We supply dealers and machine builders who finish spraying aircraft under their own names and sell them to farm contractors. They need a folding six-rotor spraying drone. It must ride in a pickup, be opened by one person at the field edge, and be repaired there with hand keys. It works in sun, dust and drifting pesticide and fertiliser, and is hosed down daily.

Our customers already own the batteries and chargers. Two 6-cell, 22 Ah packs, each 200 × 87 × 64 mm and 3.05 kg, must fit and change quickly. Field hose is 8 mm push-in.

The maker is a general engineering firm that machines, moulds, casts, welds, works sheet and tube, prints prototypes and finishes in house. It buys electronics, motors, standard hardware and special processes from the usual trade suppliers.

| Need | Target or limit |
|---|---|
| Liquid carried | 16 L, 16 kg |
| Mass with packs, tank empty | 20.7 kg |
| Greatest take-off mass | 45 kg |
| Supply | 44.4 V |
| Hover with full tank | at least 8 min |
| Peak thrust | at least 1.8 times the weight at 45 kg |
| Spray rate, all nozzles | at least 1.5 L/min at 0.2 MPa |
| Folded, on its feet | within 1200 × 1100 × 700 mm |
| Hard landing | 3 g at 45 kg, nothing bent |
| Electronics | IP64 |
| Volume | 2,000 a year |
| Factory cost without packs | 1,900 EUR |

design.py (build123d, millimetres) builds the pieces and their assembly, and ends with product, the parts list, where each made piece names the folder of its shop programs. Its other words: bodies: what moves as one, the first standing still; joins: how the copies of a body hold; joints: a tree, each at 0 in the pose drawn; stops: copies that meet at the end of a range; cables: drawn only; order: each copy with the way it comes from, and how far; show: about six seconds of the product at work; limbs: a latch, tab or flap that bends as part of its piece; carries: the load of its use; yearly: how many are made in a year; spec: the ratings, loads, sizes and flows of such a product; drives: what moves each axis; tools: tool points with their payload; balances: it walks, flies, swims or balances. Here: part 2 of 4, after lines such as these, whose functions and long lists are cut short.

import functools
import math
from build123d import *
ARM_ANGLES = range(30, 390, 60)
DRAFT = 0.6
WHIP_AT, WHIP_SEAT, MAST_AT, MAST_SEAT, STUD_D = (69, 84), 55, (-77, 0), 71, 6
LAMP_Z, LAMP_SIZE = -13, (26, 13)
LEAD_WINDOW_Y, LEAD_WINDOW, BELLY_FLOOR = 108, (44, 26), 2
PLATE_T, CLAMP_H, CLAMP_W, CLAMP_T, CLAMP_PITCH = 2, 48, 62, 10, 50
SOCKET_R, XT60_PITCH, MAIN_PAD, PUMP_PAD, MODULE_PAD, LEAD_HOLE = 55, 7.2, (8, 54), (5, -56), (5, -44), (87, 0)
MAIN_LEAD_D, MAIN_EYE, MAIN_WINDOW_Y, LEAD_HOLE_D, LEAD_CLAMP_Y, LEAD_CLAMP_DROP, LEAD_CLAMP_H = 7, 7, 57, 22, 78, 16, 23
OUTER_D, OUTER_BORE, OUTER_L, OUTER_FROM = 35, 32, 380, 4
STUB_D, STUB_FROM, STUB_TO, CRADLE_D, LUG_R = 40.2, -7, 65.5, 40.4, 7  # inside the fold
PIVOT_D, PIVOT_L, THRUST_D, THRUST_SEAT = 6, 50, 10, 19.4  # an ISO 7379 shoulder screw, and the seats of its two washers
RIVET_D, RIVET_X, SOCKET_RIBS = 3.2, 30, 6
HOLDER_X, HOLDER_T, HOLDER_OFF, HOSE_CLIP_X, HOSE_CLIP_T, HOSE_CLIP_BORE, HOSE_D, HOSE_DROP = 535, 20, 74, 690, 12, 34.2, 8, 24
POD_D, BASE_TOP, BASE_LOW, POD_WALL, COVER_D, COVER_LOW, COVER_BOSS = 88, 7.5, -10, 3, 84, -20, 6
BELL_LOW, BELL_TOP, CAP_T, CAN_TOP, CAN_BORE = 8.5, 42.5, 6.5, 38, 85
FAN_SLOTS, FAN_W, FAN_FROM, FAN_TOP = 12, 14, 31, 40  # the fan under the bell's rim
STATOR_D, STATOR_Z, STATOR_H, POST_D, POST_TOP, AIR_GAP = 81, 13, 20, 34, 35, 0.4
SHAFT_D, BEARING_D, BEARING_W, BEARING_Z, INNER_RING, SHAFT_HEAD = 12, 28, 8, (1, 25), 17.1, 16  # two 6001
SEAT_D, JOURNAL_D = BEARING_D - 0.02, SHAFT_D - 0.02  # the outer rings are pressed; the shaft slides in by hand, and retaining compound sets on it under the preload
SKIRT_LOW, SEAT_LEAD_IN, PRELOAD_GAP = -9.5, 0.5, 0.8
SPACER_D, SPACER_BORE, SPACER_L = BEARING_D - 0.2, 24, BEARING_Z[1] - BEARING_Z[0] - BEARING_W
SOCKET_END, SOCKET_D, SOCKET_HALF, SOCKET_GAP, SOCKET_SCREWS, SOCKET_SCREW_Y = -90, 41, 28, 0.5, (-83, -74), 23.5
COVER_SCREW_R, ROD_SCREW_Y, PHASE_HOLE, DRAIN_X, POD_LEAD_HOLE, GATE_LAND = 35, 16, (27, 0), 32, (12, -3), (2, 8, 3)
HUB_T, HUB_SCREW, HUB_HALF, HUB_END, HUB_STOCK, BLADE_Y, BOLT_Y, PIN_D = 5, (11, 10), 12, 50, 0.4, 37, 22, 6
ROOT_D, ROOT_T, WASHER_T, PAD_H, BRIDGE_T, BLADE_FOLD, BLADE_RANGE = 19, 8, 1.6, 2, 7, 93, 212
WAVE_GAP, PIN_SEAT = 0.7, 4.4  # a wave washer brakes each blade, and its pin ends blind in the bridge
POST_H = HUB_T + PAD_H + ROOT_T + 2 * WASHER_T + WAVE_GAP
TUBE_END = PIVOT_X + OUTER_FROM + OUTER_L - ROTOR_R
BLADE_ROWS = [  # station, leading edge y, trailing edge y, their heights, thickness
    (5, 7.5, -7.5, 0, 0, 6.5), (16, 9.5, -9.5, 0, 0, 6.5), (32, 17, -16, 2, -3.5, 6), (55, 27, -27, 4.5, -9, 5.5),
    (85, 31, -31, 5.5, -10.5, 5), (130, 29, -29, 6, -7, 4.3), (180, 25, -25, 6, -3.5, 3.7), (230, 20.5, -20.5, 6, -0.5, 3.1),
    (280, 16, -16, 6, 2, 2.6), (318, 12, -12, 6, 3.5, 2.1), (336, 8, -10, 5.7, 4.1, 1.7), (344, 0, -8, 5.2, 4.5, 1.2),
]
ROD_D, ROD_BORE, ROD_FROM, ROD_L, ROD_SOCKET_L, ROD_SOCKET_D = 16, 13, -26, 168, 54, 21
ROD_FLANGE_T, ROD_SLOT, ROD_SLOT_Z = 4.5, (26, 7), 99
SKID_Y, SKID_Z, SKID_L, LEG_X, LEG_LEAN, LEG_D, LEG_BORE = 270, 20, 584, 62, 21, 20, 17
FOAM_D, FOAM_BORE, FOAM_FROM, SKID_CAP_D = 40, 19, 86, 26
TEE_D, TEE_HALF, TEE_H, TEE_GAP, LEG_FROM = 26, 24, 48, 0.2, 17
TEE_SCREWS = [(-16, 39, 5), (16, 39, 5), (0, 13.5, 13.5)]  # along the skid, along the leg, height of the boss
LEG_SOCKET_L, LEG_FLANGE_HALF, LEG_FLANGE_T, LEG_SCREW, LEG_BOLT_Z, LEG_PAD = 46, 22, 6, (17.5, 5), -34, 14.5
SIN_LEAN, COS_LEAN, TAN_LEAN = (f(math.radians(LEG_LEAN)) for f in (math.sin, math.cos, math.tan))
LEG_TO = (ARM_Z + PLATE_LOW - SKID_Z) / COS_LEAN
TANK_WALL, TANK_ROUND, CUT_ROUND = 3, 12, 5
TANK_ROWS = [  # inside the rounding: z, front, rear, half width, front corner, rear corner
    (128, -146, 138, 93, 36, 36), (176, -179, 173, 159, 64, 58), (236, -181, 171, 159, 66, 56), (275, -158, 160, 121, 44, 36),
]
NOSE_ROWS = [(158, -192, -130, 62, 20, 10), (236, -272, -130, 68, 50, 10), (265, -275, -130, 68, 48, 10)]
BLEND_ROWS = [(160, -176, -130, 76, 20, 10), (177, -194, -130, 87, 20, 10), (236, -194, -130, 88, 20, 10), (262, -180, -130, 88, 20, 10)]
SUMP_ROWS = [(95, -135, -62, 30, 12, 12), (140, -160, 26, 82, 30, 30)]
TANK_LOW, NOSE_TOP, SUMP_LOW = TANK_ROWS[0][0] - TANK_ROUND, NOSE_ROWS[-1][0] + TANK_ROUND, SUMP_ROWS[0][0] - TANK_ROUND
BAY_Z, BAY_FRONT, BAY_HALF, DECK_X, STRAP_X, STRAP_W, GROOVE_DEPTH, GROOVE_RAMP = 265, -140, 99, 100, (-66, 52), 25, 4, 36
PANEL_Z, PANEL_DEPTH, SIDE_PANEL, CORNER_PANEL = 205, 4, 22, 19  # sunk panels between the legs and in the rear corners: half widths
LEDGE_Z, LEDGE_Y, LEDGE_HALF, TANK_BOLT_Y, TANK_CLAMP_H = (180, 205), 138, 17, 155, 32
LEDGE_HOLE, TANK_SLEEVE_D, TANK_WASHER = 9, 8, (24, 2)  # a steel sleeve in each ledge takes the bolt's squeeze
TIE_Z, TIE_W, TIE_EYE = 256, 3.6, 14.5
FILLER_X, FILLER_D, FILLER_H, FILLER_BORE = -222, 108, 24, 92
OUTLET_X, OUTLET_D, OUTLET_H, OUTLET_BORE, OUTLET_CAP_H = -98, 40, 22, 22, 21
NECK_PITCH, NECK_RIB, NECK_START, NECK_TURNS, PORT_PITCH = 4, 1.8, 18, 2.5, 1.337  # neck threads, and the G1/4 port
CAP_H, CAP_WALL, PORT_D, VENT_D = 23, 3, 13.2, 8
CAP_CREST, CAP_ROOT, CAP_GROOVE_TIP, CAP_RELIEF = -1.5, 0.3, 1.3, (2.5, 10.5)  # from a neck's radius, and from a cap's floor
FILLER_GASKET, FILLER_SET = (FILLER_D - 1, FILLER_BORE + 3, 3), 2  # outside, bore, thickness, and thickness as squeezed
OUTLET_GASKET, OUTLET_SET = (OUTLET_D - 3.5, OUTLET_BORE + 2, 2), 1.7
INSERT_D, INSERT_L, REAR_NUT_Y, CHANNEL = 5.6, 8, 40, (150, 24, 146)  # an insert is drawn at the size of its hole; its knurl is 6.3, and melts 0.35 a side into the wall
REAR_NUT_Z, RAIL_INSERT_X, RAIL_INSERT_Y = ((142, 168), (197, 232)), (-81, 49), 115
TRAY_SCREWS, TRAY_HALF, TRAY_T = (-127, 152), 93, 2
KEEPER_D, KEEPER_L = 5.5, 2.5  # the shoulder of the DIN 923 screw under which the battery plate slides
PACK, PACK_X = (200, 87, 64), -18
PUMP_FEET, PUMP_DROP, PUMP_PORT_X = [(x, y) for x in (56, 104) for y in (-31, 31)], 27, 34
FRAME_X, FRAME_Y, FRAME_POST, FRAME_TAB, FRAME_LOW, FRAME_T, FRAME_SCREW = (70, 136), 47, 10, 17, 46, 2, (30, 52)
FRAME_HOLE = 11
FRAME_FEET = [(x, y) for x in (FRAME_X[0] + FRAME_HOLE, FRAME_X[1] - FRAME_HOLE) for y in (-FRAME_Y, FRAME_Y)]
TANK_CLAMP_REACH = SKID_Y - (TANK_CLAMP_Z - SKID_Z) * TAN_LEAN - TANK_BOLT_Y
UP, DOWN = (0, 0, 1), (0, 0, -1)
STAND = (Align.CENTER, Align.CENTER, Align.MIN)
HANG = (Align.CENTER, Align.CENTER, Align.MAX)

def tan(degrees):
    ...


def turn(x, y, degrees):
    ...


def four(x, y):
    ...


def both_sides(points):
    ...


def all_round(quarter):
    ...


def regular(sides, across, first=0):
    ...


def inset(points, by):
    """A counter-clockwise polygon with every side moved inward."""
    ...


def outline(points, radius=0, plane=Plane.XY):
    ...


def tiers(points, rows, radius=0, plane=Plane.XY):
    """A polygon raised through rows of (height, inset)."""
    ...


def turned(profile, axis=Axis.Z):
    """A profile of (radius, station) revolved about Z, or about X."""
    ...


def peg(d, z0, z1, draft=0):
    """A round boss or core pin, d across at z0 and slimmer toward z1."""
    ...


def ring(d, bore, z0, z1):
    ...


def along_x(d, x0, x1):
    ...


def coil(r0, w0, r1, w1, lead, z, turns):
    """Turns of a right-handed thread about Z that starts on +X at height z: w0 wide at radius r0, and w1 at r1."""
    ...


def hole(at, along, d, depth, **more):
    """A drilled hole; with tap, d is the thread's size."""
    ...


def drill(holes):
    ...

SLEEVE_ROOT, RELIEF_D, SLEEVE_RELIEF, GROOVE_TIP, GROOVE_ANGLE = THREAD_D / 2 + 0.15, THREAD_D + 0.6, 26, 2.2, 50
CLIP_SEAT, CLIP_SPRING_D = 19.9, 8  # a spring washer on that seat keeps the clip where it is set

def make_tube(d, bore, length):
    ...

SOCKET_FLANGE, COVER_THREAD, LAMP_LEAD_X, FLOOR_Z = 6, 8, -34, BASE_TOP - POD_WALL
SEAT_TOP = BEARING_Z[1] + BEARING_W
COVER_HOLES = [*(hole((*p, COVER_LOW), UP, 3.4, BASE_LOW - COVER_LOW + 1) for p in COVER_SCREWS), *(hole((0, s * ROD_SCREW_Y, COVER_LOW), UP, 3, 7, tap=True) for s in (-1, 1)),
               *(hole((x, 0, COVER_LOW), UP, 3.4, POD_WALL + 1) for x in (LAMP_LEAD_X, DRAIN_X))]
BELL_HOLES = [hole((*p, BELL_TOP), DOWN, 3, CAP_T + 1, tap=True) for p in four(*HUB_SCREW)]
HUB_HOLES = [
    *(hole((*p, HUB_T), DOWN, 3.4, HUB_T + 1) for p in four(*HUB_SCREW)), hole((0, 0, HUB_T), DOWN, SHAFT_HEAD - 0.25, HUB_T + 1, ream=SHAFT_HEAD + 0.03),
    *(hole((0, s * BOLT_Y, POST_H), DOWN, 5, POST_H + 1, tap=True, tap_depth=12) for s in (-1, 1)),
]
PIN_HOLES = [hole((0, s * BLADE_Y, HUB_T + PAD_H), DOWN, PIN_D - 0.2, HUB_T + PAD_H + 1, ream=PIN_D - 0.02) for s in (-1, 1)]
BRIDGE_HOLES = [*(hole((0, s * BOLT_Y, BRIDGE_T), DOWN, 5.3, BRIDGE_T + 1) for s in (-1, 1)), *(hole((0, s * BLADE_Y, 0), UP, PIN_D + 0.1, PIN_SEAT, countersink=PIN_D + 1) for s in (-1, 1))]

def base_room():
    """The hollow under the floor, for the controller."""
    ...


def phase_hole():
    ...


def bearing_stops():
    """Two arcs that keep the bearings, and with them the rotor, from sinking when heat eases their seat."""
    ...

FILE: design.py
@functools.cache
def cover_blank():
    r = COVER_D / 2
    with BuildPart() as cover:
        add(turned([(0, COVER_LOW), (r - 3, COVER_LOW), (r - 0.3, COVER_LOW + 2.6), (r, BASE_LOW), (r - 2.3, BASE_LOW), (r - 2.7, COVER_LOW + POD_WALL + 1.5), (r - 4.2, COVER_LOW + POD_WALL), (0, COVER_LOW + POD_WALL)]))
        for angle in (45, 135, 225, 315):
            boss = tiers([(COVER_SCREW_R - 3.5, -3.2), (r - 1.1, -3.2), (r - 1.1, 3.2), (COVER_SCREW_R - 3.5, 3.2)], [(COVER_LOW + 2, -0.4), (BASE_LOW, 0)], 1.2)
            add(boss.rotate(Axis.Z, angle))
        with Locations((r - 1, 0, BASE_LOW)):
            Box(*GATE_LAND, align=HANG)
        with Locations((0, ROD_SCREW_Y), (0, -ROD_SCREW_Y)):
            add(peg(7.4, COVER_LOW + 2, COVER_LOW + COVER_BOSS, 3))
        add(bearing_stops())
    return cover.part


def make_pod_cover():
    with BuildPart() as cover:
        add(cover_blank())
        drill(COVER_HOLES)
    return cover.part


CAP_LOW, BOSS_LOW = BELL_TOP - CAP_T, SEAT_TOP + PRELOAD_GAP
BELL_PROFILE = [(SHAFT_D / 2, BOSS_LOW), (8, BOSS_LOW), (8, CAP_LOW - 1), (9, CAP_LOW), (CAN_BORE / 2 - 0.5, CAP_LOW), (CAN_BORE / 2 - 0.02, CAP_LOW + 0.5),
                (CAN_BORE / 2 - 0.02, CAN_TOP), (POD_D / 2, CAN_TOP), (POD_D / 2, BELL_TOP - 1), (POD_D / 2 - 1, BELL_TOP), (SHAFT_D / 2 + 0.5, BELL_TOP), (SHAFT_D / 2, BELL_TOP - 0.5)]
SHIM_T, CLIP_GROOVE_D, CLIP_GROOVE_W, CIRCLIP_T, SHAFT_END = 0.5, 11.5, 1.1, 1, -3.5  # the groove is DIN 471's for a shaft of 12
GROOVE_TOP = BEARING_Z[0] - SHIM_T
SHAFT_PROFILE = [(0, SHAFT_END), (SHAFT_D / 2 - 0.5, SHAFT_END), (JOURNAL_D / 2, SHAFT_END + 0.5), (JOURNAL_D / 2, GROOVE_TOP - CLIP_GROOVE_W), (CLIP_GROOVE_D / 2, GROOVE_TOP - CLIP_GROOVE_W), (CLIP_GROOVE_D / 2, GROOVE_TOP),
                 (JOURNAL_D / 2, GROOVE_TOP), (JOURNAL_D / 2, BOSS_LOW), (SHAFT_D / 2 + 0.02, BOSS_LOW + 0.3), (SHAFT_D / 2 + 0.02, BELL_TOP), (SHAFT_HEAD / 2 - 0.01, BELL_TOP),
                 (SHAFT_HEAD / 2 - 0.01, BELL_TOP + 2.5), (SHAFT_HEAD / 2 - 0.5, BELL_TOP + 3), (0, BELL_TOP + 3)]


def make_bell_cap():
    # Its slots are a centrifugal fan: air comes in under the can, passes the windings and leaves under the rim.
    # The glued bell is balanced to G2.5 with putty in these slots
    with BuildPart() as cap:
        add(turned(BELL_PROFILE))
        with BuildSketch(Plane.XY.offset(FAN_TOP)):
            with PolarLocations(POD_D / 2, FAN_SLOTS):
                SlotCenterToCenter(POD_D - 2 * FAN_FROM, FAN_W)
        extrude(amount=-CAP_T, mode=Mode.SUBTRACT)
        drill(BELL_HOLES)
    return cap.part


def make_rotor_shaft():
    # Its head pilots the hub; the circlip in its groove takes the thrust
    with BuildPart() as shaft:
        add(turned(SHAFT_PROFILE))
    return shaft.part


def make_bearing_spacer():
    return make_tube(SPACER_D, SPACER_BORE, SPACER_L)


@functools.cache
def hub_blank():
    x, y = HUB_SCREW
    with BuildPart() as hub:
        add(tiers(all_round([(x + 5, y + 4), (HUB_HALF - 2, y + 10), (HUB_HALF, BLADE_Y + 6), (5, HUB_END)]), [(-HUB_STOCK, 0), (HUB_T, 0.3)], 4))
        for side in (-1, 1):
            with Locations((0, side * BLADE_Y)):
                add(peg(ROOT_D - 3, HUB_T, HUB_T + PAD_H + HUB_STOCK, 5))
            with Locations((0, side * (BOLT_Y - 7))):
                add(tiers(four(2, 5.5), [(HUB_T - 1, 0), (POST_H - 7, 0.4)], 1))
            with Locations((0, side * BOLT_Y)):
                add(peg(10.5, HUB_T, POST_H + HUB_STOCK, 1.1))
                add(peg(3.9, POST_H + HUB_STOCK, -HUB_STOCK, 1), mode=Mode.SUBTRACT)
    return hub.part


def make_hub():
    # Seat, pads and posts are faced, so that the blades track and each wave washer has its gap
    with BuildPart() as hub:
        add(hub_blank())
        split(bisect_by=Plane.XY, keep=Keep.TOP)
        split(bisect_by=Plane.XY.offset(POST_H), keep=Keep.BOTTOM)
        with Locations((0, BLADE_Y), (0, -BLADE_Y)):
            add(peg(ROOT_D - 2, HUB_T + PAD_H, POST_H), mode=Mode.SUBTRACT)
        drill(HUB_HOLES + PIN_HOLES)
    return hub.part


@functools.cache
def bridge_blank():
    with BuildPart() as bridge:
        add(tiers(all_round([(HUB_SCREW[0] - 2, 16), (HUB_HALF, 28), (HUB_HALF, BLADE_Y + 6), (5, HUB_END)]), [(0, 0), (4, 0.25)], 7))
        add(tiers(all_round([(7.5, BLADE_Y + 4), (3.5, BLADE_Y + 8.5)]), [(4, 0), (BRIDGE_T, 0.8)], 4))
    return bridge.part


def make_bridge():
    # Its waist lets a key reach the hub's screws, so the propeller comes off whole
    r = PIN_D / 2 + 0.05
    with BuildPart() as bridge:
        add(bridge_blank())
        drill(BRIDGE_HOLES)
        with Locations((0, BLADE_Y), (0, -BLADE_Y)):
            add(turned([(0, PIN_SEAT), (r, PIN_SEAT), (0, PIN_SEAT + r / tan(59))]), mode=Mode.SUBTRACT)
    return bridge.part


def blade_section(x, lead, trail, z_lead, z_trail, thick, hand):
    """A cambered foil: blunt at the nose, thickest at a third of the chord."""
    camber = max(0, min(0.035 * (lead - trail - 19), 1.5))

    def at(share, up):
        return Vector(x, hand * (lead + (trail - lead) * share), z_lead + (z_trail - z_lead) * share + camber * 4 * share * (1 - share) + up * thick / 2)

    back, face = ([at(0, 0.3 * s), at(0.15, 1.55 * s), at(0.55, 0.9 * s), at(1, 0.2 * s)] for s in (1, -1))
    return Wire([Edge.make_bezier(*back), Edge.make_line(back[-1], face[-1]), Edge.make_bezier(*face[::-1]), Edge.make_line(face[0], back[0])])


def make_blade(hand):
    """30 x 9 inch folding blade; hand 1 turns counter-clockwise."""
    with BuildPart() as blade:
        add(Solid.make_loft([blade_section(*row, hand) for row in BLADE_ROWS]))
        Cylinder(ROOT_D / 2, ROOT_T)
        Hole(PIN_D / 2 + 0.05)
    return blade.part


def make_rod_socket():
    with BuildPart() as socket:
        add(tiers(all_round([(12, 6), (4, ROD_SCREW_Y + 5)]), [(-ROD_FLANGE_T, 0.25), (0, 0)], 4))
        add(peg(ROD_SOCKET_D + 1.2, -ROD_FLANGE_T, -ROD_SOCKET_L, DRAFT))
        add(peg(ROD_D + 0.2, ROD_FROM - COVER_LOW, -ROD_SOCKET_L - 1, -0.52), mode=Mode.SUBTRACT)
        add(peg(ROD_BORE, ROD_FROM - COVER_LOW - 1, -2.5, 2), mode=Mode.SUBTRACT)
        with Locations((0, ROD_SCREW_Y), (0, -ROD_SCREW_Y)):
            Hole(3.4 / 2)
    return socket.part


def make_drop_rod():
    # The hose enters through the slot and runs down inside
    with BuildPart() as rod:
        add(make_tube(ROD_D, ROD_BORE, ROD_L))
        with BuildSketch(Plane.YZ):
            with Locations((0, ROD_SLOT_Z)):
                SlotOverall(*ROD_SLOT, rotation=90)
        extrude(amount=-ROD_D, mode=Mode.SUBTRACT)
    return rod.part


# ---- Landing gear; z runs up the leg, and +y toward the tank

LEVEL = Plane((0, 0, 0), x_dir=(1, 0, 0), z_dir=(0, -SIN_LEAN, COS_LEAN))
LEG_HOLES = [hole((-LEG_D / 2, 0, LEG_BOLT_Z), (1, 0, 0), 4.1, LEG_D + 2)]
LEG_SOCKET_HOLES = [
    hole((0, 0, -LEG_SOCKET_L), UP, LEG_D - 0.25, LEG_SOCKET_L + 14, ream=LEG_D + 0.03), hole((-LEG_PAD, 0, LEG_BOLT_Z), (1, 0, 0), 4.1, 2 * LEG_PAD + 2),
    *(hole(LEVEL.from_local_coords(p), -LEVEL.z_dir, 3, LEG_FLANGE_T + 1, tap=True) for p in four(*LEG_SCREW)),
]
PINCH_Y, PINCH_END, PINCH_HALF, PINCH_SLIT = -16, -20.5, 6.5, 3
PINCH_Z = [PINCH_Y * TAN_LEAN + z for z in (-8, 8)]
TANK_CLAMP_HOLES = [
    *(h for z in PINCH_Z for h in (hole((PINCH_HALF, PINCH_Y, z), (-1, 0, 0), 3.2, PINCH_HALF), hole((-PINCH_HALF, PINCH_Y, z), (1, 0, 0), 3, PINCH_HALF, tap=True))),
    hole(LEVEL.from_local_coords((0, TANK_CLAMP_REACH, -TANK_CLAMP_H / 2)), LEVEL.z_dir, 5, TANK_CLAMP_H + 1, tap=True, tap_depth=16),
]


def make_leg():
    with BuildPart() as leg:
        with Locations((0, 0, LEG_FROM - LEG_TO)):
            add(make_tube(LEG_D, LEG_BORE, LEG_TO))
        split(bisect_by=LEVEL, keep=Keep.BOTTOM)
        drill(LEG_HOLES)
    return leg.part


def make_skid():
    return make_tube(LEG_D, LEG_BORE, SKID_L)


def make_skid_sleeve():
    return make_tube(FOAM_D, FOAM_BORE, SKID_L / 2 - FOAM_FROM)


def make_skid_cap():
    r = LEG_BORE / 2 + 0.04
    barbs = [point for z in (-2, -7) for point in ((r, z), (r + 0.45, z - 0.5), (r, z - 4))]
    with BuildPart() as cap:
        add(turned([(0, 3), (SKID_CAP_D / 2 - 1.5, 3), (SKID_CAP_D / 2, 1.5), (SKID_CAP_D / 2, 0), (r, 0), *barbs, (r - 1, -14), (6.2, -14), (5.8, 0), (0, 0)]))
    return cap.part


def make_tee_half():
    with BuildPart() as tee:
        add(turned([(0, -TEE_HALF), (TEE_D / 2, -TEE_HALF + 0.3), (TEE_D / 2, TEE_HALF - 0.3), (0, TEE_HALF)], Axis.X))
        add(turned([(0, 0), (TEE_D / 2 - 0.2, 0), (TEE_D / 2 - 0.2, TEE_H - 0.3), (0, TEE_H)]))
        (ear_x, ear_z, ear_t), (x, z, high) = TEE_SCREWS[1:]
        ears = [(8, ear_z - 19), (ear_x + 5, ear_z - 5), (ear_x + 5, ear_z + 5), (ear_x + 2.5, TEE_H - 0.6)]
        add(tiers([*ears, *((-u, v) for u, v in ears[::-1])], [(0, 0), (ear_t, 0.15)], 3, Plane.XZ))
        for side in (-1, 1):  # gussets tie each ear to the sleeve
            with Locations((0, 0, ear_z + side * 6)):
                add(tiers(four(ear_x + 1.5, 1.3), [(ear_t - 1, 0), (ear_t, 0.03)], plane=Plane.XZ))
                loft([outline(four(u, v), plane=Plane.XZ.offset(y)) for u, v, y in ((ear_x + 1.47, 1.27, ear_t), (5, 1.1, TEE_D / 2 - 2))], ruled=True)
        with Locations(Plane((x, 0, z), z_dir=(0, -1, 0))):
            add(peg(9, 0, high, 1.5))
        add(peg(LEG_D, LEG_FROM, TEE_H + 1), mode=Mode.SUBTRACT)
        add(peg(LEG_D - 1, 0, LEG_FROM), mode=Mode.SUBTRACT)
        with Locations(Plane((0, 0, TEE_SCREWS[2][1]), z_dir=(0, -1, 0))):
            add(peg(2 * (LEG_FROM - TEE_SCREWS[2][1]), 11, 0, 1))
        add(along_x(LEG_D, -TEE_HALF - 1, TEE_HALF + 1), mode=Mode.SUBTRACT)
        for x, z, high in TEE_SCREWS:
            with Locations(Plane((x, 0, z), z_dir=(0, -1, 0))):
                add(peg(3.2, high + 1, -1), mode=Mode.SUBTRACT)
        split(bisect_by=Plane.XZ.offset(TEE_GAP), keep=Keep.TOP)
    return tee.part


@functools.cache
def leg_socket_blank():
    with BuildPart() as socket:
        add(tiers(all_round([(LEG_FLANGE_HALF + 0.05, 8), (7, 15.5)]), [(-16, 0.22), (8, 0)], 3))
        split(bisect_by=LEVEL.offset(-LEG_FLANGE_T), keep=Keep.TOP)
        add(peg(28, 8, -LEG_SOCKET_L, 1.1))
        add(tiers(four(LEG_PAD + 0.45, 4.4), [(-LEG_SOCKET_L + 7, 0.55), (0, -0.1)], 1))
        split(bisect_by=LEVEL, keep=Keep.BOTTOM)
        add(peg(LEG_D - 0.5, 9, -LEG_SOCKET_L - 1, 1.2), mode=Mode.SUBTRACT)
    return socket.part


def make_leg_socket():
    with BuildPart() as socket:
        add(leg_socket_blank())
        drill(LEG_SOCKET_HOLES)
    return socket.part


def tank_clamp_profile():
    reach = TANK_CLAMP_REACH * COS_LEAN + 10
    with BuildSketch() as profile:
        Circle(13)
        add(outline([(-PINCH_HALF, PINCH_END), (PINCH_HALF, PINCH_END), (PINCH_HALF, reach), (-PINCH_HALF, reach)], 1.5))
        Circle(LEG_D / 2 + 0.03, mode=Mode.SUBTRACT)
        with Locations((0, 19.5)):
            RectangleRounded(7, 12, 1.5, mode=Mode.SUBTRACT)
    return profile.sketch


def make_tank_clamp():
    with BuildPart() as clamp:
        extrude(tank_clamp_profile(), 40, both=True)
        split(bisect_by=LEVEL.offset(TANK_CLAMP_H / 2), keep=Keep.BOTTOM)
        split(bisect_by=LEVEL.offset(-TANK_CLAMP_H / 2), keep=Keep.TOP)
        with Locations((0, PINCH_Y)):
            Box(PINCH_SLIT, 16, 80, mode=Mode.SUBTRACT)
        drill(TANK_CLAMP_HOLES)
    return clamp.part


# ---- Tank

TANK_TOP = TANK_ROWS[-1][0] + TANK_ROUND
INSERTS = [*(((x, 0, BAY_Z), UP) for x in TRAY_SCREWS), *(((x, s * RAIL_INSERT_Y, TANK_TOP), UP) for x in RAIL_INSERT_X for s in (-1, 1)), *(((*p, TANK_LOW), DOWN) for p in PUMP_FEET + FRAME_FEET)]
REAR_NUTS = []  # blind inserts for accessories, on the two facets of the rear
for (z0, _, x0, *_), (z1, _, x1, *_), heights in zip(TANK_ROWS, TANK_ROWS[1:], REAR_NUT_Z):
    way = Vector(z1 - z0, 0, x0 - x1).normalized()
    REAR_NUTS += [(Vector(x0 + (x1 - x0) * (z - z0) / (z1 - z0), s * REAR_NUT_Y, z) + way * TANK_ROUND, way) for z in heights for s in (-1, 1)]
TANK_HOLES = [hole((OUTLET_X, 0, SUMP_LOW - OUTLET_H), UP, OUTLET_BORE, 12)]


def rounded_hull(points, radius):
    with BuildPart() as hull:
        ConvexPolyhedron(points)
        offset(amount=radius, kind=Kind.ARC)
    return hull.part


def tank_lobe(rows, wall):
    corners = [(x, y, z) for z, x0, x1, w, front, rear in rows for x, y in both_sides([(x1, w - rear), (x1 - 0.55 * rear, w), (x0 + 0.6 * front, w), (x0, w - front)])]
    return rounded_hull(corners, TANK_ROUND - wall)


def tank_scoop(x0, x1, y0, y1, z0, z1, wall, flare=0.12):
    """A hollow in the tank whose floor lies at z0, and which widens toward z1."""
    r = CUT_ROUND
    floor, wider = z0 + math.copysign(r, z1 - z0), flare * abs(z1 - z0)
    return rounded_hull([(x, y, z) for z, g in ((floor, -r), (z1, wider - r)) for x in (x0 - g, x1 + g) for y in (y0 - g, y1 + g)], r + wall)


def strap_groove(x, wall):
    """A groove across the bay; its rear side is a ramp, up which the strap rides as the battery plate is drawn out."""
    r, half = CUT_ROUND, BAY_HALF - 3 - CUT_ROUND
    floor, front, rear = BAY_Z - GROOVE_DEPTH + r, x - STRAP_W / 2 - 0.5, x + STRAP_W / 2 + 0.5
    corners = [(front, floor), (rear, floor), (rear + GROOVE_RAMP, floor + GROOVE_DEPTH + 1), (front - 0.5, floor + GROOVE_DEPTH + 1)]
    return rounded_hull([(u, y, z) for u, z in corners for y in (-half, half)], r + wall)


def tank_panels():
    """The middle of each sunk panel on the tank's skin, with x pointing out of it, and its half width."""
    z, front, rear, w, _, corner = TANK_ROWS[1]
    facet = math.degrees(math.atan(0.55))
    return [panel for s in (-1, 1) for panel in (
        (Pos(0, s * (w + TANK_ROUND)) * Rot(0, 0, s * 90), SIDE_PANEL),
        (Pos(rear - 0.275 * corner, s * (w - corner / 2)) * Rot(0, 0, s * facet) * Pos(TANK_ROUND - 1, 0), CORNER_PANEL))]


def tank_neck(d, high, wall):
    """A neck, moulded shut; its end is the gasket's seat."""
    r, c = d / 2 - NECK_RIB - wall, 0.55 * wall
    side = [(r + c, -8), (r + c, -wall), (r, c - wall), (r, high - wall - 1.2), (r - 1.2, high - wall)] if wall else [(r + 0.1, -8), (r - 0.2, high)]
    with BuildPart() as neck:
        add(turned([(0, -8), *side, (0, high - wall)]))
        if not wall:
            add(coil(r - 0.5, 3.2, d / 2 - 0.1, 1.15, NECK_PITCH, high - NECK_START, NECK_TURNS))
    return neck.part


def cap_thread_start(gasket):
    """Where a cap's groove begins, outside its mouth, so that it bears under the neck's thread when the gasket is set."""
    return 0.2 - gasket - NECK_START - 2 * NECK_PITCH


def cap_thread(d, gasket):
    """What the lathe takes out of a cap whose floor lies at z = 0 and whose mouth looks down"""
    root, deep = d / 2 + CAP_ROOT, CAP_ROOT - CAP_CREST + 0.2
    grooves = coil(root - deep, CAP_GROOVE_TIP + 2 * deep * tan(GROOVE_ANGLE / 2), root, CAP_GROOVE_TIP, NECK_PITCH, cap_thread_start(gasket), 5)
    return [*grooves, peg(2 * root + 0.3, -CAP_RELIEF[1], -CAP_RELIEF[0])]


def insert_pocket(wall):
    r, deep = INSERT_D / 2 + wall, INSERT_L + 1 + wall
    side = [(r + 1.5, 1), (r + 1.5, 0.5 - wall), (r, -wall - 1), (r, 0.65 * wall - deep), (r - 0.65 * wall, -deep)] if wall else [(r, 1), (r, -deep)]
    return turned([(0, 1), *side, (0, -deep)])


@functools.cache
def tank_form(wall):
    """The tank as a solid with its necks shut, or with a wall the room inside it."""
    with BuildPart() as form:
        for rows in (TANK_ROWS, NOSE_ROWS, BLEND_ROWS, SUMP_ROWS):
            add(tank_lobe(rows, wall))
        with BuildPart(mode=Mode.SUBTRACT):
            add(tank_scoop(BAY_FRONT, 230, -BAY_HALF, BAY_HALF, BAY_Z, 310, wall))
            add(tank_scoop(DECK_X, 240, -190, 190, BAY_Z, 310, wall, 0.5))
        for x in STRAP_X:
            add(strap_groove(x, wall), mode=Mode.SUBTRACT)
        for place, half in tank_panels():
            add(place * tank_scoop(-PANEL_DEPTH, 30, -half, half, PANEL_Z, 280, wall, 0.04), mode=Mode.SUBTRACT)
        for side in (-1, 1):
            add(tank_scoop(-38, 30, *sorted((side * 90, side * 170)), 278, 300, wall, 0.5), mode=Mode.SUBTRACT)
            for x in (-LEG_X, LEG_X):
                for z0, z1 in ((LEDGE_Z[1], 300), (LEDGE_Z[0], 110)):
                    add(tank_scoop(x - LEDGE_HALF, x + LEDGE_HALF, *sorted((side * LEDGE_Y, side * 200)), z0, z1, wall, 0.1), mode=Mode.SUBTRACT)
                with Locations((x, side * TANK_BOLT_Y)):
                    add(peg(LEDGE_HOLE + 2 * wall, LEDGE_Z[0] - 1, LEDGE_Z[1] + 1), mode=Mode.SUBTRACT)
        add(tank_scoop(CHANNEL[0], 220, -CHANNEL[1], CHANNEL[1], CHANNEL[2], 110, wall, 0.4), mode=Mode.SUBTRACT)
        with Locations((FILLER_X, 0)):
            r = FILLER_D / 2 + 7
            add(turned([(0, NOSE_TOP - wall), (r + 0.4 * wall, NOSE_TOP - wall), (r + 3 + wall, NOSE_TOP + 3 - 0.4 * wall), (r + 6 + wall, NOSE_TOP + 20), (0, NOSE_TOP + 20)]), mode=Mode.SUBTRACT)
        with Locations((FILLER_X, 0, NOSE_TOP)):
            add(tank_neck(FILLER_D, FILLER_H, wall))
        with Locations(Location((OUTLET_X, 0, SUMP_LOW), (180, 0, 0))):
            add(tank_neck(OUTLET_D, OUTLET_H, wall))
        for at, way in INSERTS + REAR_NUTS:
            with Locations(Plane(at, z_dir=way)):
                add(insert_pocket(wall), mode=Mode.SUBTRACT)
    return form.part


def make_tank():
    # The filler neck stands upright, in the mould's line of draw
    with BuildPart() as tank:
        add(tank_form(0))
        add(tank_form(TANK_WALL), mode=Mode.SUBTRACT)
        drill([hole((FILLER_X, 0, NOSE_TOP + FILLER_H), DOWN, FILLER_BORE, 6), *TANK_HOLES])
    return tank.part


@functools.cache
def filler_cap_blank():
    r, bore = FILLER_D / 2, FILLER_D / 2 + CAP_CREST
    with BuildPart() as cap:
        add(turned([(VENT_D / 2, 0), (bore, 0), (bore + 0.22, 1.5 - CAP_H), (bore + 1.7, -CAP_H), (r + 2.9, -CAP_H), (r + 2.5, CAP_WALL - 2), (r + 0.5, CAP_WALL), (r - 9, CAP_WALL),
                    (r - 10, CAP_WALL - 0.8), (18, CAP_WALL - 0.8), (17, CAP_WALL), (VENT_D / 2, CAP_WALL)]))
        with PolarLocations(0, 12):
            add(tiers([(r + 4.3, -6), (r + 4.3, 6), (r + 1, 9), (r + 1, -9)], [(-CAP_H, 0), (0, 0.4)]))
        with PolarLocations(0, 3):
            add(tiers([(r - 9, -1.2), (r - 9, 1.2), (16, 1.2), (16, -1.2)], [(1, 0), (CAP_WALL - 0.1, 0.2)]))
    return cap.part


def make_filler_cap():
    with BuildPart() as cap:
        add(filler_cap_blank())
        for cut in cap_thread(FILLER_D, FILLER_SET):
            add(cut, mode=Mode.SUBTRACT)
    return cap.part


PORT_CORE, PORT_BOSS = 11.4, 9
PORT_HOLE = hole((0, 0, PORT_BOSS), DOWN, PORT_D, PORT_BOSS + 3, tap=True, pitch=PORT_PITCH)


@functools.cache
def outlet_cap_blank():
    r, bore = OUTLET_D / 2, OUTLET_D / 2 + CAP_CREST
    with BuildPart() as cap:
        add(turned([(PORT_CORE / 2, 0), (bore, 0), (bore + 0.2, 1.5 - OUTLET_CAP_H), (bore + 1.7, -OUTLET_CAP_H), (r + 2.9, -OUTLET_CAP_H), (r + 2.6, CAP_WALL - 1.5), (r + 1.1, CAP_WALL),
                    (10.2, CAP_WALL), (10, PORT_BOSS), (PORT_CORE / 2 - 0.1, PORT_BOSS)]))
        with PolarLocations(0, 12):
            add(tiers([(r + 4.3, -1), (r + 4.3, 1), (r + 1.5, 1.4), (r + 1.5, -1.4)], [(-OUTLET_CAP_H, 0), (1, 0.3)]))
    return cap.part


def make_outlet_cap():
    # Its boss takes a G1/4 elbow
    with BuildPart() as cap:
        add(outlet_cap_blank())
        for cut in cap_thread(OUTLET_D, OUTLET_SET):
            add(cut, mode=Mode.SUBTRACT)
        drill([PORT_HOLE])
    return cap.part


def make_filler_gasket():
    return make_tube(*FILLER_GASKET)


def make_outlet_gasket():
    return make_tube(*OUTLET_GASKET)


STRAP_Y = PACK[1] + 1.5


def make_battery_plate():
    with BuildPart() as plate:
        with BuildSketch():
            add(outline(both_sides([(TRAY_SCREWS[1] + 16, 24), (120, 34), (104, 50), (104, TRAY_HALF), (BAY_FRONT + 6, TRAY_HALF)]), 6))
            for side in (-1, 1):
                with Locations(*((x, side * 42) for x in range(-92, 80, 18))):
                    SlotOverall(62, 6, rotation=side * 55, mode=Mode.SUBTRACT)
                with Locations(*((x, side * STRAP_Y) for x in STRAP_X)):
                    SlotOverall(STRAP_W + 4, 3, mode=Mode.SUBTRACT)
            with Locations(*((x, 0) for x in STRAP_X)):
                SlotOverall(STRAP_W + 4, 3, mode=Mode.SUBTRACT)
            with Locations((TRAY_SCREWS[1], 0)):
                Circle(4.5 / 2, mode=Mode.SUBTRACT)
            half = KEEPER_D / 2 + 0.15
            with Locations((TRAY_SCREWS[0], 0)):  # a slot, open and flared toward the front
                Circle(half, mode=Mode.SUBTRACT)
                add(outline(both_sides([(0, half), (-4, half), (-8, half + 3)])), mode=Mode.SUBTRACT)
        extrude(amount=TRAY_T)
    return plate.part


FRAME_H, FRAME_BAR, FRAME_BEND = TANK_LOW - FRAME_LOW, 12, 2

def make_radar_frame():
    # A U of sheet in the plane x = 0, its two tabs bent toward +x under the tank
    t, r, half = FRAME_T, FRAME_BEND, FRAME_Y + FRAME_POST / 2
    with BuildPart() as frame:
        with BuildSketch(Plane.XZ):
            add(outline([(0, -FRAME_H), (t, -FRAME_H), (t, -t), (FRAME_TAB, -t), (FRAME_TAB, 0), (0, 0)]))
            fillet(vertices().sort_by_distance((0, 0, 0))[0], r + t)
            fillet(vertices().sort_by_distance((t, -t, 0))[0], r)
        extrude(amount=half, both=True)
        extrude(outline([(FRAME_POST - half, FRAME_BAR - FRAME_H), (half - FRAME_POST, FRAME_BAR - FRAME_H), (half - FRAME_POST, 10), (FRAME_POST - half, 10)], 3, Plane.YZ), FRAME_TAB, mode=Mode.SUBTRACT)
        drill([*(hole((FRAME_HOLE, s * FRAME_Y, 0), DOWN, 4.5, t) for s in (-1, 1)), *(hole((0, s * FRAME_SCREW[0], FRAME_SCREW[1] - TANK_LOW), (1, 0, 0), 3.4, t) for s in (-1, 1))])
    return frame.part


# ---- Standard parts


def make_screw(d, length, button=False):
    head, high, key = {3: (5.5, 3, 2.5), 4: (7, 4, 3), 5: (8.5, 5, 4)}[d]
    top = [(head / 2, 0), (head / 2, high - 0.3), (head / 2 - 0.3, high), (0, high)]
    if button:
        head, high, key = 1.9 * d, 0.55 * d, key - 0.5
        top = [(head / 2, 0), (head / 2, 0.15 * high), (0.43 * head, 0.55 * high), (0.25 * head, high), (0, high)]
    with BuildPart() as screw:
        add(turned([(0, -length), (0.38 * d, -length), (d / 2, 0.12 * d - length), (d / 2, 0), *top]))
        extrude(outline(regular(6, key), plane=Plane.XY.offset(high)), -0.55 * high, mode=Mode.SUBTRACT)
    return screw.part


def make_tapping_screw(d, length):
    with BuildPart() as screw:
        add(turned([(0, -length), (0.1 * d, -length), (d / 2, 0.8 * d - length), (d / 2, 0), (0.95 * d, 0), (0.95 * d, 0.48 * d), (0.62 * d, 0.83 * d), (0, 0.83 * d)]))
        with Locations((0, 0, 0.83 * d)):
            for angle in (0, 90):
                Box(d, 0.22 * d, 0.8 * d, rotation=(0, 0, angle), mode=Mode.SUBTRACT)
    return screw.part


def make_nut(d, high, collar=0):
    across = {3: 5.5, 4: 7, 5: 8, 6: 10}[d]
    with BuildPart() as nut:
        extrude(outline(regular(6, across)), high)
        if collar:
            add(peg(0.94 * across, high, collar, 15))
        Hole(d / 2)
    return nut.part


def make_press_nut():
    return turned([(1.5, -0.9), (2.1, -0.9), (2.1, 0), (3.15, 0), (3.15, 1.5), (1.5, 1.5)])


def make_pivot_bolt():
    # Cheeks and lugs all bear on its ground shoulder, and the nut stops on that
    r = PIVOT_D / 2 - 0.01
    with BuildPart() as bolt:
        add(turned([(0, -PIVOT_L - 9.5), (1.9, -PIVOT_L - 9.5), (2.5, -PIVOT_L - 8.9), (2.5, -PIVOT_L), (r - 0.2, -PIVOT_L), (r, 0.2 - PIVOT_L), (r, 0), (5, 0), (5, 4.1), (4.6, 4.5), (0, 4.5)]))
        extrude(outline(regular(6, 3), plane=Plane.XY.offset(4.5)), -2.5, mode=Mode.SUBTRACT)
    return bolt.part


def make_plate_screw():
    with BuildPart() as screw:
        add(turned([(0, -5), (2, -5), (2, 0), (KEEPER_D / 2, 0), (KEEPER_D / 2, KEEPER_L), (4.25, KEEPER_L), (4.25, KEEPER_L + 2), (3.9, KEEPER_L + 2.4), (0, KEEPER_L + 2.4)]))
        with Locations((0, 0, KEEPER_L + 2.4)):
            Box(1, 10, 2.4, mode=Mode.SUBTRACT)
    return screw.part


RIVET_TOP = STUB_D / 2 - 0.2


def make_arm_rivet():
    # Drawn as set: its head lies under the knuckle's skin, and its closed end is a smooth dome to the leads
    r, grip = RIVET_D / 2, RIVET_TOP - OUTER_BORE / 2 + 0.16
    return turned([(0, -grip - 3), (r - 0.6, -grip - 2.8), (r, -grip - 1.4), (2.2, -grip - 0.8), (2.2, -grip), (r, -grip), (r, -1.2), (2.8, 0), (0.8, 0), (0.8, -2), (0, -2)])


def make_o_ring(bore, cord):
    with BuildPart() as o_ring:
        Torus((bore + cord) / 2, cord / 2)
    return o_ring.part


def make_bowed_washer(d, bore, thick, high):
    with BuildPart() as spring:
        with BuildSketch(Plane.XZ):
            with BuildLine():
                arcs = [SagittaArc((-d / 2 - 0.1, z), (d / 2 + 0.1, z), high - thick) for z in (0, thick)]
                for end in (0, 1):
                    Line(arcs[0] @ end, arcs[1] @ end)
            make_face()
        extrude(amount=d, both=True)
        add(ring(d, bore, -1, 2), mode=Mode.INTERSECT)
    return spring.part


def make_pivot_spring():
    # 1.6 high when free: it takes up the fold's end play with 8 to 18 N
    return make_bowed_washer(THRUST_D, PIVOT_D + 0.2, 0.2, 1.35)


def make_clip_spring():
    # 1.1 high when free: its 17 N hold the laid-in clip against five times its weight
    return make_bowed_washer(CLIP_SPRING_D, 3.2, 0.2, 1)


def make_bearing_spring():
    # 1.5 high when free: it preloads the two bearings back to back with 23 N
    return make_bowed_washer(16, SHAFT_D + 0.2, 0.4, PRELOAD_GAP + 0.2)


def make_lead_bush():
    r = POD_LEAD_HOLE[0] / 2
    return turned([(r - 1, 0), (r + 0.25, 0), (r + 0.25, 4.6), (r + 0.6, 4.6), (r - 0.2, 6), (r - 1, 6)])


def make_lead_grommet():
    x, y = LEAD_WINDOW[0] / 2, LEAD_WINDOW[1] / 2
    with BuildPart() as grommet:
        for grow, z, high in ((3, -3, 3), (0.3, 0, BELLY_FLOOR), (1.2, BELLY_FLOOR, 1.5)):
            extrude(outline(four(x + grow, y + grow), 6 + grow, Plane.XY.offset(z)), high)
        extrude(outline(four(x - 2, y - 2), 4), 5, both=True, mode=Mode.SUBTRACT)
    return grommet.part


def make_plate_grommet():
    r = LEAD_HOLE_D / 2
    return turned([(r - 2, -2), (r + 2.5, -2), (r + 2.5, 0), (r + 0.3, 0), (r + 0.3, PLATE_T), (r + 1.2, PLATE_T), (r + 0.3, PLATE_T + 1.5), (r - 2, PLATE_T + 1.5)])


def make_lead_clamp():
    # Both halves of a twin clamp, which takes the pull of the battery leads off their solder
    with BuildPart() as clamp:
        Box(2 * (MAIN_PAD[0] + MAIN_LEAD_D), 8, LEAD_CLAMP_H, align=HANG)
        drill([hole((0, 0, 0), DOWN, 3.4, LEAD_CLAMP_H), *(hole((s * MAIN_PAD[0], -4, -LEAD_CLAMP_DROP), (0, 1, 0), MAIN_LEAD_D, 8) for s in (-1, 1))])
    return clamp.part


def make_cable_tie():
    # Round a leg and, beside it, a hose or two leads
    with BuildPart() as tie:
        for grow, mode in ((1, Mode.ADD), (0, Mode.SUBTRACT)):
            with BuildSketch():
                leg, eye = LEG_D / 2 + grow, HOSE_D / 2 + 0.5 + grow
                lean = math.degrees(math.acos((leg - eye) / TIE_EYE))
                Circle(leg)
                with Locations((TIE_EYE, 0)):
                    Circle(eye)
                add(outline(both_sides([(TIE_EYE + turn(eye, 0, lean)[0], turn(eye, 0, lean)[1]), turn(leg, 0, lean)])))
            extrude(amount=TIE_W / 2, both=True, mode=mode)
        with Locations((0, -LEG_D / 2 - 2.5)):
            Box(5, 4, TIE_W + 2)
    return tie.part


def make_shaft_clip():
    with BuildPart() as clip:
        with BuildSketch():
            with Locations((-0.3, 0)):
                Circle(CLIP_GROOVE_D / 2 + 1.8)
            with Locations((7.2, 2), (7.2, -2)):
                Circle(1.7)
                Circle(0.85, mode=Mode.SUBTRACT)
            Circle(CLIP_GROOVE_D / 2, mode=Mode.SUBTRACT)
            with Locations((7, 0)):
                Rectangle(6, 1.2, mode=Mode.SUBTRACT)
        extrude(amount=CIRCLIP_T)
    return clip.part


def make_thumb_screw():
    with BuildPart() as screw:
        add(turned([(0, -8), (2, -8), (2, 0), (9, 0), (9, 2), (4, 3), (4, 9), (8, 9), (8, 13), (7, 14), (0, 14)]))
    return screw.part


# ---- Bought units


def block(x, y, z, radius=2):
    with BuildPart() as case:
        Box(x, y, z, align=STAND)
        fillet(case.edges().filter_by(Axis.Z), radius)
    return case.part


def make_stator():
    # 81 x 20, 36 slots, on its carrier
    r, top = STATOR_D / 2, STATOR_Z + STATOR_H
    with BuildPart() as stator:
        add(turned([(POST_D / 2 + 0.02, STATOR_Z), (26, STATOR_Z), (27, STATOR_Z - 2.5), (37.5, STATOR_Z - 2.5), (38.5, STATOR_Z), (r, STATOR_Z), (r, top), (38.5, top),
                    (37.5, top + 2), (27, top + 2), (26, top), (POST_D / 2 + 0.02, top)]))
        with BuildSketch():
            with PolarLocations(36, 36, 5):
                Rectangle(12, 1.2)
        extrude(amount=BELL_TOP, mode=Mode.SUBTRACT)
    return stator.part


def make_magnet_ring():
    # Steel can with 42 magnets
    with BuildPart() as can:
        add(ring(POD_D, CAN_BORE, BELL_LOW, CAN_TOP))
        with BuildSketch(Plane.XY.offset(STATOR_Z)):
            with PolarLocations(STATOR_D / 2 + AIR_GAP + 1, 42):
                Rectangle(2, 5)
        extrude(amount=STATOR_H)
    return can.part


ESC_D, ESC_Z, ESC_LEAD_X, ESC_PHASE_Z, LAMP_PAD = 72, -7, -30, 1.5, (0, 27)
ARM_LEADS = [(4, 2.2, -4.5), (4, -2.2, -4.5), (2, 0, -0.6)]  # plus, minus and throttle where they enter the pod: diameter, y, z
PHASE_LEAD_D, LAMP_LEAD_D, BRAID_D = 4, 1.6, 10
PHASE_LEADS = [tuple(Vector(PHASE_HOLE) + Vector(turn(2.7, 0, a)))[:2] for a in (0, 120, 240)]


@functools.cache
def make_speed_controller():
    # A ring round the bearings' boss, bonded under the base's floor; its leads are soldered on before it is potted
    with BuildPart() as board:
        add(ring(ESC_D, POST_D + 6, ESC_Z, FLOOR_Z))
        split(bisect_by=Plane.YZ.offset(ESC_LEAD_X), keep=Keep.TOP)
        with PolarLocations(COVER_SCREW_R, 4, 45):
            Box(11, 11, 30, mode=Mode.SUBTRACT)
        with Locations((PHASE_HOLE[0], 0, ESC_PHASE_Z)):
            Box(24, 16, 5, align=STAND, mode=Mode.SUBTRACT)
    return board.part


def make_potting():
    # It buries the controller and every joint of its leads, and seals the holes by which these leave
    with BuildPart() as resin:
        add(base_room())
        add(phase_hole())
        split(bisect_by=Plane.XY.offset(SKIRT_LOW + 0.2), keep=Keep.TOP)
        split(bisect_by=Plane.XY.offset(BASE_TOP), keep=Keep.BOTTOM)
        add(make_speed_controller(), mode=Mode.SUBTRACT)
        drill([hole((TUBE_END, 0, POD_LEAD_HOLE[1]), (1, 0, 0), POD_LEAD_HOLE[0] + 1.4, 9.4), hole((*LAMP_PAD, SKIRT_LOW), UP, LAMP_LEAD_D + 0.1, ESC_Z - SKIRT_LOW),
               *(hole((TUBE_END, y, z), (1, 0, 0), d + 0.1, ESC_LEAD_X - TUBE_END) for d, y, z in ARM_LEADS),
               *(hole((*p, BASE_TOP), DOWN, PHASE_LEAD_D + 0.1, BASE_TOP - ESC_PHASE_Z) for p in PHASE_LEADS)])
    return resin.part


def make_pod_lamp():
    with BuildPart() as lamp:
        with Locations((-48, 0, COVER_LOW - 10)):
            add(block(36, 20, 10, 5))
        chamfer(lamp.faces().sort_by(Axis.Z)[0].edges(), 2.5)
        add(along_x(SOCKET_D, SOCKET_END, TUBE_END + 4), mode=Mode.SUBTRACT)
    return lamp.part


ROD_TO, NOZZLE_PINCH, NOZZLE_LUG = ROD_FROM - ROD_L, (13.5, 11), 4
PORT_L, PORT_DEPTH, DROP_HOSE_D = 20, 11, 6


def make_nozzle_body():
    # About the rod's lower end: pinch collar, drip valve and bayonet stub
    with BuildPart() as body:
        add(turned([(0, -40), (8.5, -40), (8.5, -32), (10, -31), (10, -26), (8.5, -25), (8.5, -2), (10.5, 0), (10.5, 16), (ROD_D / 2, 16), (ROD_D / 2, 0), (0, 0)]))
        with Locations((0, 0, -15)):
            add(turned([(0, 0), (9, 0), (9, -13), (14.5, -13), (14.5, -29), (12, -32), (8, -32), (7.5, -41), (5, -41), (5, -39), (0, -39)], Axis.X))
            for angle in (0, 60, 120):
                with Locations(Location((-21, 0, 0), (angle, 0, 0))):
                    Box(14, 33, 2)
        with Locations((0, *NOZZLE_PINCH)):
            Box(2 * NOZZLE_LUG, 9, 8)
            Box(1.2, 14, 18, mode=Mode.SUBTRACT)
        drill([hole((NOZZLE_LUG, *NOZZLE_PINCH), (-1, 0, 0), 3.2, 2 * NOZZLE_LUG)])
        add(peg(DROP_HOSE_D, 1, -PORT_DEPTH), mode=Mode.SUBTRACT)
        add(peg(4, 1, -41), mode=Mode.SUBTRACT)
    return body.part


def make_nozzle_cap():
    with BuildPart() as cap:
        add(turned([(0.8, -60), (7, -60), (7, -54), (10.5, -53), (11, -48), (13, -47), (13, -35), (8.5, -35), (8.5, -40), (2, -40), (2, -56), (0.8, -57)]))
        for side in (-1, 1):
            extrude(outline([(side * 10, -37), (side * 16, -37), (side * 19, -43), (side * 18, -53), (side * 10, -53)], plane=Plane.YZ).rotate(Axis.Z, 40), 1.5, both=True)
        with Locations((0, 0, -60)):
            Box(16, 1.6, 4, mode=Mode.SUBTRACT)
    return cap.part


def make_push_fitting(ways, stud=False, first=HOSE_D):
    """A push-in fitting for 8 mm hose with a port each way, of which the first may be smaller; its stud is G1/4."""
    with BuildPart() as fitting:
        Sphere(6.2)
        for way, hose in zip(ways, (first, HOSE_D, HOSE_D)):
            with Locations(Plane((0, 0, 0), z_dir=way)):
                add(turned([(0, 1), (5.5, 1), (5.5, 5), (7.2, 7), (7.2, PORT_L - 4), (5.5, PORT_L - 4), (5.5, PORT_L - 2), (7, PORT_L - 2), (7, PORT_L),
                            (hose / 2, PORT_L), (hose / 2, PORT_L - PORT_DEPTH), (0, PORT_L - PORT_DEPTH)]))
        if stud:
            add(peg(11, 1, 8))
            extrude(outline(regular(6, 17), plane=Plane.XY.offset(8)), 5)
            add(peg(PORT_D, 13, 21))
        for way in [*ways, *[UP] * stud]:
            with Locations(Plane((0, 0, 0), z_dir=way)):
                add(peg(5, -1.5, PORT_L + 2), mode=Mode.SUBTRACT)
    return fitting.part


METER_L = 24


def make_flow_meter():
    with BuildPart() as meter:
        add(along_x(13, -METER_L, METER_L))
        with Locations((0, 0, -8)):
            Cylinder(15, 18, align=STAND)
        add(along_x(5, -METER_L, METER_L), mode=Mode.SUBTRACT)
        drill([hole((side * METER_L, 0, 0), (-side, 0, 0), HOSE_D, PORT_DEPTH) for side in (-1, 1)])
    return meter.part


PUMP_Z, PUMP_END, PUMP_PORT_Y = TANK_LOW - PUMP_DROP, 138, 30


def make_pump_case():
    # Brushless diaphragm pump, about its motor's axis; its feet lie on the tank
    with BuildPart() as pump:
        with Locations((80, 0, PUMP_DROP - 3)):
            add(block(64, 76, 3, 5))
        with Locations((80, 0, 15)):
            Box(56, 24, 10, align=STAND)
        with Locations((40, 0, -22)):
            add(block(42, 46, 44, 6))
        add(along_x(46, 60, PUMP_END))
        add(along_x(42, 66, PUMP_END + 1), mode=Mode.SUBTRACT)
        add(along_x(8, 58, 67), mode=Mode.SUBTRACT)
        with Locations((PUMP_PORT_X, 0, 0)):
            Cylinder(7, 2 * PUMP_PORT_Y, rotation=(90, 0, 0))
            Cylinder(HOSE_D / 2, 2 * PUMP_PORT_Y + 20, rotation=(90, 0, 0))
            for side in (-1, 1):
                drill([hole((0, side * (PUMP_PORT_Y + 10), 0), (0, -side, 0), 5, 25)])
        drill([hole((*p, PUMP_DROP), DOWN, 4.5, 3) for p in PUMP_FEET])
    return pump.part


def make_pump_rotor():
    with BuildPart() as rotor:
        add(turned([(0, 58), (3.97, 58), (3.97, 66), (6, 66), (6, 68), (20, 68), (20, PUMP_END + 3), (18, PUMP_END + 5), (5, PUMP_END + 5), (4, PUMP_END + 7), (0, PUMP_END + 7)], Axis.X))
        with BuildSketch(Plane.YZ.offset(PUMP_END + 5)):
            with PolarLocations(12, 6):
                Circle(3)
        extrude(amount=-3, mode=Mode.SUBTRACT)
    return rotor.part


RADAR_HALF = (FRAME_X[1] - FRAME_X[0]) / 2 - FRAME_T
RADAR_HOLES = [hole((s * RADAR_HALF, y, FRAME_SCREW[1]), (-s, 0, 0), 3, 8, tap=True) for s in (-1, 1) for y in (-FRAME_SCREW[0], FRAME_SCREW[0])]


def make_radar():
    with BuildPart() as radar:
        with Locations((0, 0, 33)):
            add(block(58, 78, 14, 3))
        with Locations((0, 0, 47)):
            add(block(2 * RADAR_HALF, 72, 10, 1))
        drill(RADAR_HOLES)
    return radar.part


def make_battery():
    with BuildPart() as pack:
        Box(*PACK, align=STAND)
        fillet(pack.edges(), 5)
        with Locations((PACK[0] / 2 + 2, 0, 26)):
            add(block(16, 34, 22, 6))
    return pack.part


def make_battery_strap():
    y, low = PACK[1] + 0.2, -TRAY_T
    with BuildPart() as strap:
        for grow, mode in ((1.5, Mode.ADD), (0, Mode.SUBTRACT)):
            with BuildSketch(Plane.YZ):
                add(outline([(-y - grow, low - grow), (y + grow, low - grow), (y + grow, PACK[2] + grow), (-y - grow, PACK[2] + grow)]))
                fillet(vertices().group_by(Axis.Y)[-1], 5 + grow)
            extrude(amount=STRAP_W / 2, both=True, mode=mode)
    return strap.part


PLUG_L = 36


def make_battery_plug(pin):
    # An 8 mm bullet pin in its shroud, or the socket whose nose goes into that shroud
    front = [(6, 23), (6, PLUG_L), (5.1, PLUG_L), (5.1, 23), (4, 23), (4, PLUG_L - 3), (0, PLUG_L - 3)] if pin else [(5, 23), (5, PLUG_L), (4, PLUG_L), (4, 23.5), (0, 23.5)]
    return turned([(0, 0), (4.3, 0), (6.8, 7), (6.8, 22), *front])


XT60, XT60_IN = [(4.1, 7.8), (-4.1, 7.8), (-4.1, -5), (-1.6, -7.8), (1.6, -7.8), (4.1, -5)], 8


def make_arm_socket():
    # XT60, keyed by its two cut corners, which are on the minus side
    with BuildPart() as socket:
        extrude(outline(XT60), XT60_IN)
        extrude(outline(inset(XT60, 0.8)), XT60_IN + 7)
    return socket.part


def make_arm_plug():
    with BuildPart() as plug:
        extrude(outline(XT60), 13)
        extrude(outline(inset(XT60, 0.82)), 7, mode=Mode.SUBTRACT)
    return plug.part


CONTROLLER, SIGNAL_PLUG, SIGNAL_IN = (38, 54, 15), (4, 7, 6), 3
THROTTLE_PORTS = [(turn(10, 0, a)[0] - 2, turn(21, 0, a)[1]) for a in ARM_ANGLES]
PORTS = {name: (15, 8.4 * (i - 2.5)) for i, name in enumerate(("pump", "radar", "lamp", "meter", "power", "radio"))} | {"position": (-14, -21)}
SIGNAL_PORTS = [*THROTTLE_PORTS, *PORTS.values()]


def signal_plug(grow=0):
    """A latching plug, keyed by its cut corner."""
    x, y = SIGNAL_PLUG[0] / 2 + grow, SIGNAL_PLUG[1] / 2 + grow
    with BuildPart() as plug:
        extrude(outline([(-x, -y), (x, -y), (x, y - 1), (x - 1, y), (-x, y)]), SIGNAL_PLUG[2])
    return plug.part


def make_flight_controller():
    with BuildPart() as case:
        add(block(*CONTROLLER))
        with Locations(*((*p, CONTROLLER[2] - SIGNAL_IN) for p in SIGNAL_PORTS)):
            add(signal_plug(-0.02), mode=Mode.SUBTRACT)
    return case.part


STUD_RING, STUD_GROOVE = (8, 1.5), 1.15  # an O-ring under each antenna's foot
STUD = [(STUD_D / 2, -8), (STUD_D / 2, 0), (3.9, 0), (3.9, STUD_GROOVE), (5.9, STUD_GROOVE), (5.9, 0)]


def make_whip():
    with BuildPart() as whip:
        add(turned([(0, -8), *STUD, (6.8, 0), (6.8, 3), (4.4, 5), (4.1, 98), (2.8, 100), (0, 100)]))
    return whip.part


MAST_H = 46


def make_mast():
    with BuildPart() as mast:
        add(turned([(1.8, -8), *STUD, (10.5, 0), (10.5, 2.5), (5.5, 4), (4, 12), (4, MAST_H - 7), (15, MAST_H - 2), (15, MAST_H), (1.8, MAST_H)]))
    return mast.part


def make_position_receiver():
    with BuildPart() as puck:
        add(peg(62, 0, 13))
        fillet(puck.edges().sort_by(Axis.Z)[-1], 8)
        fillet(puck.edges().sort_by(Axis.Z)[0], 4)
    return puck.part


def make_status_lamp():
    with BuildPart() as lamp:
        with BuildSketch():
            SlotOverall(*LAMP_SIZE)
        extrude(amount=2)
        with Locations((0, 0, 2)):
            with GridLocations(3, 0, 6, 1):
                Box(1, 8, 1, mode=Mode.SUBTRACT)
        add(peg(7.8, 0, -8))
    return lamp.part


def make_vent():
    # Breather valve: its stem is tight in the cap, a barb holds it there, and its head keeps the tether on
    r = VENT_D / 2 + 0.2
    return turned([(1, -3), (r - 0.5, -3), (r + 1, -0.5), (r + 1, 0), (r, 0), (r, CAP_WALL + 2), (13, CAP_WALL + 2), (13, CAP_WALL + 4), (11, CAP_WALL + 5.5), (1, CAP_WALL + 5.5)])
